**Kick-off memo: foot valve for half-inch suction lines**

Owners of garden, well and transfer pumps lose their prime when the pump stops and the suction pipe drains. We need a foot valve for the submerged end of that pipe: a check valve with a strainer. Plan for 200,000 a year.

**Fit**
- Female G1/2 outlet to ISO 228, for taped male ends. Some ends in the field are 15 mm long.
- It must go down through a 32 mm hole in a drum or well cover. Length is 75 mm at most.
- It often hangs on light hose, so 90 g at most.

**Duty**
- Holds 16 bar from the outlet side when shut, and passes a 24 bar proof test.
- Starts to open at no more than 0.1 bar, since every bit of that is lost suction lift.
- Works hanging or lying on its side.
- Water passage nowhere smaller than a 12 mm bore (113 mm²).
- Keeps out grit and weed over 1.5 mm, and keeps the full passage with half the strainer blocked.
- The strainer stands a 100 N pull by hand.
- Stays for months in sandy fresh water at 5 to 40 °C.

**Service**
- The owner can open it for cleaning with ordinary spanners and close it again without sealant.

**Making**
We are a brass valve and fittings maker with our own moulding shop. We have no equipment for expanding sheet metal. Final assembly is by hand at a bench, so no piece may have to be steered into place unseen.

## Design

**1. What the numbers ask for**

Three loads govern. At 16 bar a shut seat sealing at up to 16.4 mm carries 1.6 × π/4 × 16.4² = 338 N. Whatever closes the valve body at a 26.3 mm seal carries 1.6 × π/4 × 26.3² = 869 N. The strainer takes 100 N. Against these stands a very small one: the valve must open at 0.1 bar, which is under 2 N on the seat.

**2. A spring-loaded disc, not a flap**

A hinged flap is simple and opens wide. Lying on its side with the hinge underneath, though, it falls open and the pipe drains. A disc on a stem, shut by a light spring, works in any position.

**3. The seat sits on a removable inlet piece**

A seat cut in the body would need the poppet fitted from the outlet. The disc is 19.5 mm across and the G1/2 thread's core is 18.631 mm, so it can't pass. The body is therefore open at the inlet, and a screwed adapter carries both seat and strainer. Unscrewing it opens the valve for cleaning.

The adapter is PA6. In brass its roughly 5 cm³ would weigh about 42 g against 6 g, and take the valve from about 79 g to 115 g. PA6 can also be moulded round the strainer.

**4. Getting a 12 mm bore's worth of water through**

- Seat bore 14 mm: less the 4 mm stem it leaves 141 mm².
- Lift 3.75 mm, just over a quarter of the seat bore. The tightest place is between the stem's flange and the lip: π × (5 + 7.1) × 3.3 = about 125 mm².
- Chamber 25 mm round the 19.5 mm disc: 192 mm².
- Two curved windows in the body's bridge, each 3.7 mm wide: 128 mm² together.

**5. Keeping the rubber square to the lip**

One guide 1.8 mm long with 0.35 mm of play would let the stem tilt by 11 degrees. Two guides, one in the body's bridge and one in the adapter, span 23.5 mm and cut this to about 1 degree. Both holes are 4.2 mm for a pin of 4 mm or less, so that grit can wash out and wet PA6 can swell.

**6. Soft seal, stiff backing**

A 1.5 mm NBR washer meets a lip 0.35 mm high, moulded on the adapter. The stem's 10 mm flange clears the seat bore, so only rubber touches the lip. The PA6 disc behind it is 3.5 mm thick. As a plate on a 7.6 mm radius it sees 1.275 × 1.6 × (7.6/3.5)² = 10 MPa; at 2 mm it would see 29 MPa, too much for wet PA6 under lasting load. This leaves out the 4.5 mm bore, where the stress is still to be worked out.

A rim 1.2 mm high surrounds the washer and stops it spreading. It stands 0.65 mm off the adapter when the washer first touches. With the sheet 0.2 mm thin and two mouldings 0.1 mm out each, 0.25 mm is left for the rubber to seal.

**7. A weak spring**

Wire 0.4 mm, 8 mm outside, 2.5 active coils: 70,000 × 0.4⁴ / (8 × 7.6³ × 2.5) = 0.20 N/mm. Shortened from 10.2 to 6.65 mm it gives 0.72 N, which over the 14.7 mm sealing edge is 0.043 bar. At full lift it is 2.9 mm long, and the disc's boss lands on the body before the coils close.

**8. Body and joint**

The body is brass CW617N. Its wall in the O-ring's gland is 1.35 mm: 1.6 × 26.3 / (2 × 1.35) = 16 MPa. Behind the pipe thread a shoulder with a 17 mm bore takes the push of a long pipe end into a closed ring, not into the two 2.5 mm arms alone.

The socket is 17 mm deep, which keeps a 15 mm male end 2 mm off this shoulder. At 12 mm the end would stop on it and rely on tape, and with a 15 mm bore it would leave only about 88 mm² of the windows open. Through the 2 mm gap, about 39 × 2 = 78 mm², water reaches the 40 mm² behind the pipe's edge, so the windows keep their 128 mm².

The adapter joint is M24 x 1.5. Taping it would fail the "no sealant" rule, so a 24 x 1.5 O-ring seals it, squeezed 23% as fitted and about 16% once pressure pushes it against the flange. The plastic thread is sheared at about 869 / (π × 22.4 × 3.7 × 0.63) = 5 MPa.

**9. Strainer**

A moulded basket would need side cores for hundreds of fine holes. Since we can't expand sheet, the strainer is a tube of 0.3 mm stainless strip with punched diamonds, 1.35 mm between opposite sides. The 12 rows wholly in the clear hold 342 openings of 1.78 mm², or 609 mm². The adapter is moulded round the first 5 mm of tube and through its openings. A drawn cap closes the far end.

**Making**

- **Body:** hot forged, turned from both ends, windows milled. The neck's flats stay as forged, so they carry 1 degree of draft and measure 24.3 to 24.7 mm for a 25 spanner; at 1.5 degrees a neck this long would reach 25 mm. A 21.2 mm relief lets the pipe thread run out.
- **Seat adapter:** injection moulded round the mesh. Two slides form the thread, and their split misses the lip and the O-ring's land.
- **Stem and backing disc:** PA6, injection moulded, parted and gated at their rims, with 0.5 degrees of draft.
- **Seal washer:** cut from NBR strip.
- **Spring:** coiled from 304 wire with closed ends.
- **Mesh tube:** 304 strip perforated and blanked, wrapped on a multi-slide, seam welded on a 2 mm lap.
- **End cap:** 304 strip, blanked, drawn in one stroke, trimmed and tumbled.
- **Bought:** the NBR O-ring.

**Assembly**

1. Push the washer over the stem to its flange. Weld the disc on ultrasonically, home against the stem's collar, which sets the washer's squeeze.
2. Mould the adapter round the mesh tube while its far end is still open for the core.
3. Push the cap on and spot weld it, 20 mm from the plastic.
4. Stand the strainer cap down and lay the O-ring on its land. The thread is 23.7 mm across, so the ring slips over it.
5. Drop the stem's pointed tail into the adapter's funnel, in plain sight. Set the spring on the disc's boss.
6. Lower the body, watching the stem's tip through the outlet, and screw it home with about 3 N m.
7. Check that the poppet moves, then pressure test from the outlet.

**Check against the brief**

| Target | Verdict |
|---|---|
| G1/2 female | Met, seven turns |
| 15 mm male ends | Met: the socket is 17 mm deep, so they stay 2 mm off the shoulder |
| 32 mm hole, 75 mm long | Met: 29 and 71 mm |
| 90 g | Met by estimate: about 79 g |
| 16 bar, 24 bar proof | At 24 bar: gland 23 MPa, disc 14 MPa (its bore left out), plastic thread 8 MPa. Creep of the PA6 at 16 bar to be worked out; sealing and proof to be tested |
| Opens by 0.1 bar | Met by calculation: 0.043 bar |
| Any position | Met: the spring's 0.72 N outdoes the poppet's weight of about 0.02 N |
| 113 mm² passage | Met at 125 mm² with male ends up to 15 mm long; missed if a 15 mm bore pipe with a thread over 17 mm long is screwed fully home, which leaves about 88 mm²; the instructions must limit the end to 15 mm |
| 1.5 mm grit | Met: 1.35 mm |
| Half blocked | Met: about 300 mm² left |
| 100 N pull | Plastic in the openings sees 0.5 MPa; welds to be tested |
| Months in water, 5 to 40 °C | Not met yet: soaked PA6 swells about 2%, so the 23.7 mm thread grows 0.5 mm against 0.3 mm of play and binds. It needs more play or a plastic that swells less. Then to be tested, above all the swelling of thread and guides |
| Opens with spanners, no sealant | Met when new: 25 and 26 mm, sealed by the O-ring; after months in water the swollen thread may seize, see above |
| Bench assembly in sight | Met for the stem; the spring enters its pocket unseen, led by the boss and a chamfer, so this is to be tested |
| 200,000 a year | Not shown: mould cavities and bench time are to be worked out |

**Trade-offs I accept**
- The clamped washer may dish by about 0.15 mm. That leaves 3.6 mm of lift, still over a quarter of the seat bore.
- The adapter's plastic thread would strip at an estimated 19 N m. The pipe must be tightened by the brass flats; the plastic ones are only for opening and closing the valve. An owner's spanner can reach 19 N m, so the instructions must say to close the valve only lightly.
- Punched openings have cut edges, so the strip needs clean tooling and must be wrapped with its burrs inward, away from the owner's fingers.

design.py (build123d, millimetres) builds the pieces and their assembly, and ends with product, the parts list, where each made piece names the folder of its shop programs. Its other words: bodies: what moves as one, the first standing still; joins: how the copies of a body hold; joints: a tree, each at 0 in the pose drawn; holds_by: the pair that keeps a setting, or hand, or load; stops: copies that meet at the end of a range; springs: their two ends; order: each copy with the way it comes from, and how far; show: about six seconds of the product at work; stands: false if it is held, hung or bolted down; mounted: what a wall, door or bench holds; yearly: how many are made in a year; spec: the ratings, loads, sizes and flows of such a product; lead: screwed in along its way.

FILE: design.py
"""Foot valve G1/2, PN16: a spring check valve with a mesh strainer, for the inlet of a pump's suction pipe."""
from math import asin, ceil, degrees, pi, radians, tan

from build123d import *

# Each piece lies along its own Z, which runs from the outlet toward the strainer.

# Body; z = 0 is the outlet's face
PIPE_D, PIPE_MINOR, PIPE_PITCH, PIPE_ANGLE = 20.955, 18.631, 1.814, 55  # ISO 228 G1/2, female
PIPE_L, PIPE_START, PIPE_ROOT = 15, -0.4, 0.3
MOUTH_D, MOUTH_CHAMFER, SINK_ANGLE = 22, 0.3, 30
COLLAR_D, COLLAR_L, FADE_ANGLE, FADE_FILLET = 24, 2.6, 28, 2  # the corners of the flats fade into a round collar
FLATS, NECK_AF, NECK_CORNER, NECK_FILLET = 8, 24.2, 4, 0.8  # for a 25 spanner
FORGE_DRAFT = 1
SHOULDER_Z, SHOULDER_ANGLE = 16, 20
BARREL_D, BODY_L, BARREL_CHAMFER = 29, 38, 0.2
RELIEF_D = 21.2  # lets the thread run out
BRIDGE_Z, HUB_D, ARM_W = 17, 9.6, 2.5  # deep enough to keep a 15 mm pipe end 2 mm off
STOP_D = 17  # bore of the shoulder that stops a long pipe end and spares the bridge
ARMS = 2  # of the bridge
FLOOR_Z, CHAMBER_D = 19.5, 25
POCKET_D, POCKET_Z, POCKET_LEAD = 8.4, 18.8, 0.3  # seats the spring and ends the lift
GUIDE_D = 4.2  # both guides, loose on the stem, which swells in water
JOINT_D, JOINT_MINOR, JOINT_PITCH, JOINT_ANGLE, JOINT_ROOT = 24, 22.4, 1.5, 60, 0.2  # M24 x 1.5 for the adapter
JOINT_SINK_D, CORD_D = 24.4, 1.5
GLAND_D, GLAND_L, GLAND_LEAD, GLAND_ANGLE = 26.3, 2, 1, 25  # its mouth is wider than the O-ring, which it squeezes 23%
WINDOW_R, WINDOW_W = (STOP_D + HUB_D) / 4, (STOP_D - HUB_D) / 2
WINDOW_START = degrees(asin((ARM_W + WINDOW_W) / 2 / WINDOW_R))
WINDOW_SWEEP = 360 / ARMS - 2 * WINDOW_START

# Seat adapter; z = 0 is the face that bears on the barrel
MOULD_DRAFT, MOULD_FILLET = 0.5, 0.3
FLANGE_T, FLANGE_FILLET = 3.2, 0.4
ADAPTER_L, ADAPTER_AF, ADAPTER_CORNER = 9.8, 25.7, 3  # for a 26 spanner
SPIGOT_L, SPIGOT_CHAMFER, LAND_L = 7.2, 0.9, 1.8  # the O-ring lies on a plain land above the thread
THREAD_PLAY = 0.3  # off the moulded thread's diameters, for swelling in water
SEAT_D, LIP_D, LIP_H = 14, 16.4, 0.35  # the lip stands on the spigot's end
JOINT_START = -SPIGOT_L - JOINT_PITCH / 2  # where the groove of the body's thread passes +X
INLET_D, FLARE_Z, INLET_Z = 18.4, -4, 1
SPIDER_Z, SPIDER_T, SPIDER_HUB_D, SPIDER_W, FUNNEL_D = -0.5, 3, 7, 1.6, 6  # the second guide

# Poppet; z = 0 is the washer's face, which the spring lays on the lip
LIFT = 3.75
TIP_Z, TIP_D, TIP_L, TIP_FILLET, PIN_D = 10, 3, 1.6, 0.6, 4
TAIL_L, POINT_D, POINT_L = 15.5, 1.8, 2
DISC_BORE, WELD_D, WELD_L, WELD_LEAD = 4.5, 5, 2.2, 0.3  # the stem's land melts into the disc's bore as a shear joint
STEM_FLANGE_D, STEM_FLANGE_T, STEM_COLLAR_D = 10, 1.5, 6.2
WASHER_D, WASHER_BORE, WASHER_T, CLAMPED_T = 17.5, 6, 1.5, 1.25  # stretched over the collar and squeezed 17%
DISC_D, DISC_T, DISC_FLAT_D, DISC_EDGE_T = 19.5, 3.5, 10, 2.2  # thickest where 16 bar bends it most
CUP_D, RIM_H = 17.7, 1.2
BOSS_D = 6.8  # centres the spring and stops on the pocket's floor
SPRING_D, WIRE_D, COILS, FREE_L = 8, 0.4, 2.5, 10.2
SEAT_Z = BODY_L - SPIGOT_L - LIP_H
DISC_Z = SEAT_Z - WASHER_T - DISC_T
SPRING_L = DISC_Z - POCKET_Z
BOSS_L = SPRING_L - LIFT
RIM_GAP = LIP_H + WASHER_T - RIM_H

# Strainer
LENGTH = 71
MESH_D, MESH_T, LAP = 22.6, 0.3, 2  # the last quarter of the roll stands one thickness out and laps the start
COLUMN_PITCH, ROWS, FIRST_ROW, ROW_PITCH = 1.18, 16, 2, 1.5
COLUMNS = range(-43, 15)  # counted from the start of the last quarter
DIAMOND_L, DIAMOND_W, DIAMOND_R = 2.2, 1.7, 0.3
EMBEDDED_L = 5  # the adapter is moulded round this much of the mesh and through its openings
CAP_BORE, CAP_T, CAP_L, CAP_R = 22.8, 0.4, 3.2, 0.8
MESH_Z = BODY_L + ADAPTER_L - EMBEDDED_L
MESH_L = LENGTH - CAP_T - CAP_R - MESH_Z  # snug in the cap, up to its corner
MESH_R = (MESH_D - MESH_T) / 2
LAP_ANGLE = degrees(LAP / 2 / MESH_R)  # to each side of the seam
FIRST_ARC, GIRTH = 1.5 * pi * MESH_R + LAP / 2, 2 * pi * MESH_R + MESH_T + LAP
# Way round from the inner edge, and height; a land for the seam weld and one between the two arcs stay plain
OPENINGS = [(FIRST_ARC + MESH_T / 2 + column * COLUMN_PITCH, FIRST_ROW + row * ROW_PITCH)
            for column in COLUMNS if column for row in range(column % 2, ROWS, 2)]

AXIS_Z = BARREL_D / 2
ADAPTER_TURN, SEAM_TURN = 13, -145
MESH_IN_ADAPTER = Pos(Z=MESH_Z - BODY_L) * Rot(Z=SEAM_TURN - ADAPTER_TURN)


def slope(angle):
    return tan(radians(angle))


def drafted(d, length):
    """The radius of a moulded round of diameter d, so far along the draw."""
    return d / 2 - length * slope(MOULD_DRAFT)


def forged_neck(stock=0):
    """The faces of the body that stay as forged: collar, spanner flats and shoulder. stock lengthens both ends."""
    collar_r, rim_r = COLLAR_D / 2, BARREL_D / 2 + stock
    rim_z = SHOULDER_Z + stock * slope(SHOULDER_ANGLE)
    with BuildPart() as neck:
        with BuildSketch(Plane.XY.offset(-stock)) as flats:
            RegularPolygon(NECK_AF / 2, FLATS, major_radius=False, rotation=180 / FLATS)
            fillet(flats.vertices(), NECK_CORNER)
        extrude(amount=rim_z + stock)
        draft(neck.faces().sort_by(Axis.Z)[1:-1], Plane.XY, -FORGE_DRAFT)
        with BuildSketch(Plane.XZ) as envelope:
            fade_r = collar_r + COLLAR_L * slope(FORGE_DRAFT)
            Polygon((0, -stock), (collar_r - stock * slope(FORGE_DRAFT), -stock), (fade_r, COLLAR_L),
                    (fade_r + (rim_z - COLLAR_L) * slope(FADE_ANGLE), rim_z), (0, rim_z), align=None)
            fillet(envelope.vertices().sort_by(Axis.Y)[2], FADE_FILLET)
        revolve(axis=Axis.Z, mode=Mode.INTERSECT)
        with BuildSketch(Plane.XZ):
            Polygon((0, rim_z - rim_r * slope(SHOULDER_ANGLE)), (rim_r, rim_z), (0, rim_z), align=None)
        revolve(axis=Axis.Z)
        shoulder = neck.faces().sort_by(Axis.Z)[-2]
        fillet([e for e in shoulder.edges() if e.bounding_box().max.Z < rim_z - 0.1], NECK_FILLET)
    return neck.part


def thread_groove(root_d, crest_d, pitch, angle, root_w, start, length):
    """The turns of a thread's groove, female or male, from z = start over the length."""
    depth = abs(root_d - crest_d) / 2 + 0.1
    open_r, open_w = root_d / 2 + (depth if crest_d > root_d else -depth), root_w + 2 * depth * slope(angle / 2)
    with BuildPart() as groove:
        with BuildLine() as path:
            Helix(pitch, pitch, root_d / 2)
        with BuildSketch(Plane.XZ):
            Polygon((root_d / 2, -root_w / 2), (root_d / 2, root_w / 2), (open_r, open_w / 2), (open_r, -open_w / 2), align=None)
        sweep(path=path.line, is_frenet=True)
    return [Pos(Z=start + turn * pitch) * groove.part for turn in range(ceil(length / pitch))]


def make_body():
    joint_z, gland_z = BODY_L - SPIGOT_L, BODY_L - GLAND_L
    grooves = [*thread_groove(PIPE_D, PIPE_MINOR, PIPE_PITCH, PIPE_ANGLE, PIPE_ROOT, PIPE_START, PIPE_L - PIPE_START),
               *thread_groove(JOINT_D, JOINT_MINOR, JOINT_PITCH, JOINT_ANGLE, JOINT_ROOT, BODY_L + JOINT_START, SPIGOT_L)]
    with BuildPart() as body:
        add(forged_neck())
        with BuildSketch(Plane.XY.offset(SHOULDER_Z)):
            Circle(BARREL_D / 2)
        extrude(amount=BODY_L - SHOULDER_Z)
        chamfer(body.edges().group_by(Axis.Z)[-1], BARREL_CHAMFER)
        chamfer(body.edges().group_by(Axis.Z)[0], MOUTH_CHAMFER)
        with BuildSketch(Plane.XZ):
            # outlet: countersink, core of the thread, relief
            Polygon((0, 0), (MOUTH_D / 2, 0), (PIPE_MINOR / 2, (MOUTH_D - PIPE_MINOR) / 2 * slope(SINK_ANGLE)), (PIPE_MINOR / 2, PIPE_L),
                    (RELIEF_D / 2, PIPE_L), (RELIEF_D / 2, BRIDGE_Z), (0, BRIDGE_Z), align=None)
            # inlet: spring pocket, chamber, core and countersink of the adapter's thread, gland
            Polygon((0, POCKET_Z), (POCKET_D / 2, POCKET_Z), (POCKET_D / 2, FLOOR_Z - POCKET_LEAD), (POCKET_D / 2 + POCKET_LEAD, FLOOR_Z),
                    (CHAMBER_D / 2, FLOOR_Z), (CHAMBER_D / 2, joint_z), (JOINT_MINOR / 2, joint_z),
                    (JOINT_MINOR / 2, gland_z - (JOINT_SINK_D - JOINT_MINOR) / 2 * slope(SINK_ANGLE)),
                    (JOINT_SINK_D / 2, gland_z), (GLAND_D / 2, gland_z), (GLAND_D / 2, BODY_L - GLAND_LEAD),
                    (GLAND_D / 2 + GLAND_LEAD * slope(GLAND_ANGLE), BODY_L), (0, BODY_L), align=None)
        revolve(axis=Axis.Z, mode=Mode.SUBTRACT)
        for groove in grooves:
            add(groove, mode=Mode.SUBTRACT)
        # guide hole, and the windows between the arms of the bridge
        with BuildSketch(Plane.XY.offset(BRIDGE_Z)):
            Circle(GUIDE_D / 2)
            with PolarLocations(0, ARMS):
                SlotArc(CenterArc((0, 0), WINDOW_R, WINDOW_START, WINDOW_SWEEP, mode=Mode.PRIVATE), WINDOW_W)
        extrude(amount=FLOOR_Z - BRIDGE_Z, mode=Mode.SUBTRACT)
    return body.part


def rolled_sheet():
    """The mesh tube without its openings; the welded lap lies on +X."""
    with BuildPart() as sheet:
        with BuildSketch():
            for r, seam, mode in ((MESH_D / 2, LAP_ANGLE, Mode.ADD), (MESH_D / 2 - MESH_T, -LAP_ANGLE, Mode.SUBTRACT)):
                with BuildLine():
                    first = CenterArc((-MESH_T / 2, 0), r, seam, 270 - seam)
                    last = CenterArc((MESH_T / 2, 0), r, 270, 90 + seam)
                    Line(first @ 1, last @ 0)
                    Line(last @ 1, first @ 0)
                make_face(mode=mode)
        extrude(amount=MESH_L)
    return sheet.part


def round_the_mesh(way):
    """The place that lies so far round the mesh from its inner edge; X points outward."""
    straight = min(max(way - FIRST_ARC, 0), MESH_T)
    return Pos(X=straight - MESH_T / 2) * Rot(Z=degrees((way - straight) / MESH_R) - LAP_ANGLE)


def make_mesh_tube(up_to=MESH_L):
    with BuildPart() as opening:
        with BuildSketch(Plane.YZ.offset(MESH_R)) as diamond:
            Polygon((DIAMOND_W / 2, 0), (0, DIAMOND_L / 2), (-DIAMOND_W / 2, 0), (0, -DIAMOND_L / 2), align=None)
            fillet(diamond.vertices(), DIAMOND_R)
        extrude(amount=0.65 * MESH_T, both=True)  # through one layer
    with BuildPart() as mesh:
        add(rolled_sheet())
        with Locations(*[Pos(Z=z) * round_the_mesh(way) for way, z in OPENINGS if z <= up_to]):
            add(opening.part, clean=False, mode=Mode.SUBTRACT)
    return mesh.part


def seat_bore():
    """The room under the adapter's spider, which leads the stem's tail like a funnel into its guide."""
    lip_z, top_z = -SPIGOT_L - LIP_H, SPIDER_Z + SPIDER_T
    with BuildPart() as bore:
        with BuildSketch(Plane.XZ):
            Polygon((0, lip_z), (drafted(SEAT_D, lip_z - FLARE_Z), lip_z), (SEAT_D / 2, FLARE_Z), (SPIDER_HUB_D / 2, SPIDER_Z),
                    (FUNNEL_D / 2, SPIDER_Z), (drafted(GUIDE_D, -SPIDER_T), SPIDER_Z + (FUNNEL_D - GUIDE_D) / 2),
                    (GUIDE_D / 2, top_z), (0, top_z), align=None)
        revolve(axis=Axis.Z)
    return bore.part


def make_seat_adapter(embedded=True):
    lip_z, major_d = -SPIGOT_L - LIP_H, JOINT_D - THREAD_PLAY
    # screwed home, its thread bears on the flanks of the body's
    start = JOINT_START + JOINT_PITCH * (ADAPTER_TURN - 180) / 360 + THREAD_PLAY / 2 * slope(JOINT_ANGLE / 2)
    root_w = JOINT_PITCH - JOINT_ROOT - (JOINT_D - JOINT_MINOR) * slope(JOINT_ANGLE / 2)
    grooves = thread_groove(JOINT_MINOR - THREAD_PLAY, major_d, JOINT_PITCH, JOINT_ANGLE, root_w, start, SPIGOT_L)
    with BuildPart() as adapter:
        # spigot with its moulded thread, and the seat lip on its end
        with BuildSketch(Plane.XZ) as spigot:
            Polygon((0, lip_z), (LIP_D / 2 - LIP_H, lip_z), (LIP_D / 2, -SPIGOT_L), (major_d / 2 - SPIGOT_CHAMFER, -SPIGOT_L),
                    (major_d / 2, SPIGOT_CHAMFER - SPIGOT_L), (major_d / 2, -LAND_L), (0, -LAND_L), align=None)
            fillet(spigot.vertices().group_by(Axis.Y)[0].sort_by(Axis.X)[-1], MOULD_FILLET)
        revolve(axis=Axis.Z)
        for groove in grooves:
            add(groove, mode=Mode.SUBTRACT)
        # land for the O-ring, flange and flats
        with BuildSketch(Plane.XZ) as flange:
            Polygon((0, -LAND_L), (JOINT_D / 2, -LAND_L), (JOINT_D / 2, 0), (BARREL_D / 2, 0),
                    (drafted(BARREL_D, FLANGE_T), FLANGE_T), (0, FLANGE_T), align=None)
            fillet(flange.vertices().group_by(Axis.Y)[2].sort_by(Axis.X)[-1], FLANGE_FILLET)
            fillet(flange.vertices().group_by(Axis.Y)[1].sort_by(Axis.X)[0], FLANGE_FILLET)
        revolve(axis=Axis.Z)
        with BuildSketch(Plane.XY.offset(FLANGE_T)) as flats:
            RegularPolygon(ADAPTER_AF / 2, FLATS, major_radius=False)
            fillet(flats.vertices(), ADAPTER_CORNER)
        extrude(amount=ADAPTER_L - FLANGE_T)
        draft(adapter.faces().filter_by_position(Axis.Z, FLANGE_T + 1, ADAPTER_L - 1), Plane.XY.offset(FLANGE_T), MOULD_DRAFT)
        flange_top, end = adapter.faces().filter_by(Plane.XY).sort_by(Axis.Z)[-2:]
        fillet([*flange_top.inner_wires()[0].edges(), *end.edges()], MOULD_FILLET)
        # inlet, which narrows to the seat bore
        with BuildSketch(Plane.XZ):
            Polygon((0, FLARE_Z), (SEAT_D / 2, FLARE_Z), (drafted(INLET_D, ADAPTER_L - INLET_Z), INLET_Z),
                    (INLET_D / 2, ADAPTER_L), (0, ADAPTER_L), align=None)
        revolve(axis=Axis.Z, mode=Mode.SUBTRACT)
        # spider with the second guide
        with BuildSketch(Plane.XY.offset(FLARE_Z)):
            Rectangle(INLET_D + 1, SPIDER_W)
        extrude(amount=SPIDER_Z + SPIDER_T - FLARE_Z, taper=MOULD_DRAFT)
        with BuildSketch(Plane.XY.offset(SPIDER_Z)):
            Circle(SPIDER_HUB_D / 2)
        extrude(amount=SPIDER_T, taper=MOULD_DRAFT)
        add(seat_bore(), mode=Mode.SUBTRACT)
        fillet(adapter.faces().sort_by(Axis.Z)[0].inner_wires()[0].edges(), MOULD_FILLET)
        if embedded:
            add(MESH_IN_ADAPTER * make_mesh_tube(up_to=EMBEDDED_L), mode=Mode.SUBTRACT)
    return adapter.part


def make_stem():
    tip_z, weld_z, flange_z = TIP_Z - SEAT_Z, -WASHER_T - WELD_L, CLAMPED_T - WASHER_T
    cone_z, back_z, point_z = tip_z + TIP_L + (PIN_D - TIP_D) / 2, flange_z + STEM_FLANGE_T, TAIL_L - POINT_L
    with BuildPart() as stem:
        with BuildSketch(Plane.XZ):
            Polygon((0, tip_z), (drafted(TIP_D, TIP_L), tip_z), (TIP_D / 2, tip_z + TIP_L),
                    (drafted(PIN_D, weld_z - cone_z), cone_z), (PIN_D / 2, weld_z - (WELD_D - PIN_D) / 2),  # outlet pin
                    (drafted(WELD_D, WELD_L), weld_z), (WELD_D / 2, -WASHER_T),  # land for the weld, with its lead-in
                    (drafted(STEM_COLLAR_D, CLAMPED_T), -WASHER_T), (STEM_COLLAR_D / 2, flange_z),  # collar in the washer
                    (drafted(STEM_FLANGE_D, STEM_FLANGE_T), flange_z), (STEM_FLANGE_D / 2, back_z),
                    (PIN_D / 2, back_z), (drafted(PIN_D, point_z - back_z), point_z), (POINT_D / 2, TAIL_L), (0, TAIL_L), align=None)  # inlet pin
        revolve(axis=Axis.Z)
        ends = stem.edges().filter_by(GeomType.CIRCLE).sort_by(Axis.Z)
        fillet([ends[0], ends[-1]], TIP_FILLET)
    return stem.part


def make_seal_washer():
    with BuildPart() as washer:
        with BuildSketch():
            Circle(WASHER_D / 2)
            Circle(WASHER_BORE / 2, mode=Mode.SUBTRACT)
        extrude(amount=WASHER_T)
    return washer.part


def make_backing_disc():
    rim_z = DISC_T + RIM_H
    with BuildPart() as disc:
        with BuildSketch(Plane.XZ) as section:
            Polygon((drafted(DISC_BORE, -DISC_T - BOSS_L), -BOSS_L), (drafted(BOSS_D, BOSS_L), -BOSS_L), (BOSS_D / 2, 0),  # boss
                    (DISC_FLAT_D / 2, 0), (drafted(DISC_D, DISC_EDGE_T + RIM_H), DISC_T - DISC_EDGE_T),  # back
                    (DISC_D / 2, rim_z), (CUP_D / 2, rim_z), (drafted(CUP_D, RIM_H), DISC_T),  # rim
                    (DISC_BORE / 2 + WELD_LEAD, DISC_T), (DISC_BORE / 2, DISC_T - WELD_LEAD), align=None)  # lead-in, which traps the flash
            _, back, edge, _, floor, _ = section.vertices().group_by(Axis.Y)
            fillet([*back, *edge, floor.sort_by(Axis.X)[-1]], MOULD_FILLET)
        revolve(axis=Axis.Z)
    return disc.part


def make_o_ring():
    with BuildPart() as ring:
        Torus((JOINT_D + CORD_D) / 2, CORD_D / 2)
    return ring.part


def make_spring():
    with BuildPart() as spring:
        with BuildSketch():
            Circle(SPRING_D / 2)
            Circle(SPRING_D / 2 - WIRE_D, mode=Mode.SUBTRACT)
        extrude(amount=SPRING_L)
    return spring.part


def make_end_cap():
    with BuildPart() as cap:
        with BuildSketch():
            Circle(CAP_BORE / 2 + CAP_T)
        extrude(amount=CAP_L)
        fillet(cap.edges().group_by(Axis.Z)[-1], CAP_R + CAP_T)
        offset(amount=-CAP_T, openings=cap.faces().sort_by(Axis.Z)[0])
    return cap.part


def on_axis(x, turn=0):
    return Pos(x, 0, AXIS_Z) * Rot(Y=90) * Rot(Z=turn)


if __name__ == "__main__":
    assembly = Compound(children=[
        on_axis(0) * make_body(),  # Body-1
        on_axis(BODY_L, ADAPTER_TURN) * make_seat_adapter(),  # Seat adapter-1
        on_axis(BODY_L - GLAND_L + CORD_D / 2) * make_o_ring(),  # O-ring-1
        on_axis(SEAT_Z) * make_stem(),  # Stem-1
        on_axis(SEAT_Z - WASHER_T) * make_seal_washer(),  # Seal washer-1
        on_axis(DISC_Z) * make_backing_disc(),  # Backing disc-1
        on_axis(POCKET_Z) * make_spring(),  # Spring-1
        on_axis(MESH_Z, SEAM_TURN) * make_mesh_tube(),  # Mesh tube-1
        on_axis(LENGTH - CAP_L) * make_end_cap(),  # End cap-1
    ])

INLET, OUTLET, BAR = [1, 0, 0], [-1, 0, 0], 16
product = {
    "name": "Foot valve G1/2 with strainer",
    "yearly": 200000,
    "pieces": {
        "Body": {"folder": "body", "material": "brass CW617N", "finish": "brass"},
        "Seat adapter": {"folder": "seat_adapter", "material": "PA6", "finish": "#eef1f6 plastic"},
        "O-ring": {"bought": f"ORING {JOINT_D}x{CORD_D}", "material": "rubber NBR"},
        "Stem": {"folder": "stem", "material": "PA6", "finish": "#ecdfc6 plastic"},
        "Seal washer": {"folder": "seal_washer", "material": "rubber NBR", "finish": "black rubber"},
        "Backing disc": {"folder": "backing_disc", "material": "PA6", "finish": "#ecdfc6 plastic"},
        "Spring": {"folder": "spring", "material": "stainless steel 304", "finish": "stainless steel"},
        "Mesh tube": {"folder": "mesh_tube", "material": "stainless steel 304", "finish": "stainless steel"},
        "End cap": {"folder": "end_cap", "material": "stainless steel 304", "finish": "stainless steel"},
    },
    "bodies": {"housing": ["Body-1", "Seat adapter-1", "O-ring-1", "Mesh tube-1", "End cap-1"],
               "poppet": ["Stem-1", "Seal washer-1", "Backing disc-1"]},
    "joins": [["Seat adapter-1", "Mesh tube-1", "overmould"],
              ["End cap-1", "Mesh tube-1", "weld"],  # six series spot welds through the skirt, both electrodes outside
              ["Backing disc-1", "Stem-1", "weld"]],  # ultrasonic, home against the collar, which sets the washer's squeeze
    "joints": [{"name": "lift", "type": "slide", "on": "housing", "moves": "poppet",
                "at": [SEAT_Z, 0, AXIS_Z], "axis": OUTLET, "range": [-RIM_GAP, LIFT], "holds_by": "load"}],
    "stops": [{"joint": "lift", "at": -RIM_GAP, "between": ["Backing disc-1", "Seat adapter-1"]},
              {"joint": "lift", "at": LIFT, "between": ["Backing disc-1", "Body-1"]}],
    "springs": [{"copy": "Spring-1", "from": ["housing", [POCKET_Z, 0, AXIS_Z]], "to": ["poppet", [DISC_Z, 0, AXIS_Z]]}],

    "order": [
        {"group": "poppet", "steps": [{"put": ["Stem-1"]},
                                      {"put": ["Seal washer-1"], "from": OUTLET, "travel": 25},
                                      {"put": ["Backing disc-1"], "from": OUTLET, "travel": 25}]},
        {"put": ["Mesh tube-1"]},
        {"put": ["Seat adapter-1"], "from": OUTLET, "travel": 15},
        {"put": ["End cap-1"], "from": INLET, "travel": 10},
        {"put": ["O-ring-1"], "from": OUTLET, "travel": 12},
        {"put": ["@poppet"], "from": OUTLET, "travel": 20},
        {"put": ["Spring-1"], "from": OUTLET, "travel": 20},
        # the stem's tip is seen through the outlet as it enters its guide
        {"put": ["Body-1"], "from": OUTLET, "travel": 30, "lead": JOINT_PITCH, "at": [BODY_L, 0, AXIS_Z]},
    ],

    "show": [{"move": {"lift": LIFT}, "seconds": 1.5}, {"move": {"lift": 0}, "seconds": 1.5},
             {"move": {"lift": LIFT}, "seconds": 1.5}, {"move": {"lift": 0}, "seconds": 1.5}],
    "stands": False, "mounted": ["Body-1"],  # it hangs on the suction pipe
    "spec": {
        "size": [LENGTH, BARREL_D, BARREL_D],
        "mates": [["Body-1", "G1/2"]],
        "loads": [{"in": "Body-1", "bar": BAR},
                  {"on": "Backing disc-1", "newtons": round(BAR / 10 * pi / 4 * LIP_D ** 2), "way": INLET},  # on the shut seat
                  {"on": "Seat adapter-1", "newtons": round(BAR / 10 * pi / 4 * GLAND_D ** 2), "way": INLET},  # on all within the O-ring
                  {"on": "End cap-1", "newtons": 100, "way": INLET}],  # a hand's pull on the strainer
        "flows": [{"of": "water", "bar": BAR, "in": [BODY_L + ADAPTER_L - 3, PIN_D, AXIS_Z], "out": [PIPE_L / 2, PIN_D, AXIS_Z],
                   "open": {"lift": LIFT}, "shut": {"lift": -LIP_H}, "bore": 12}],
    },
}
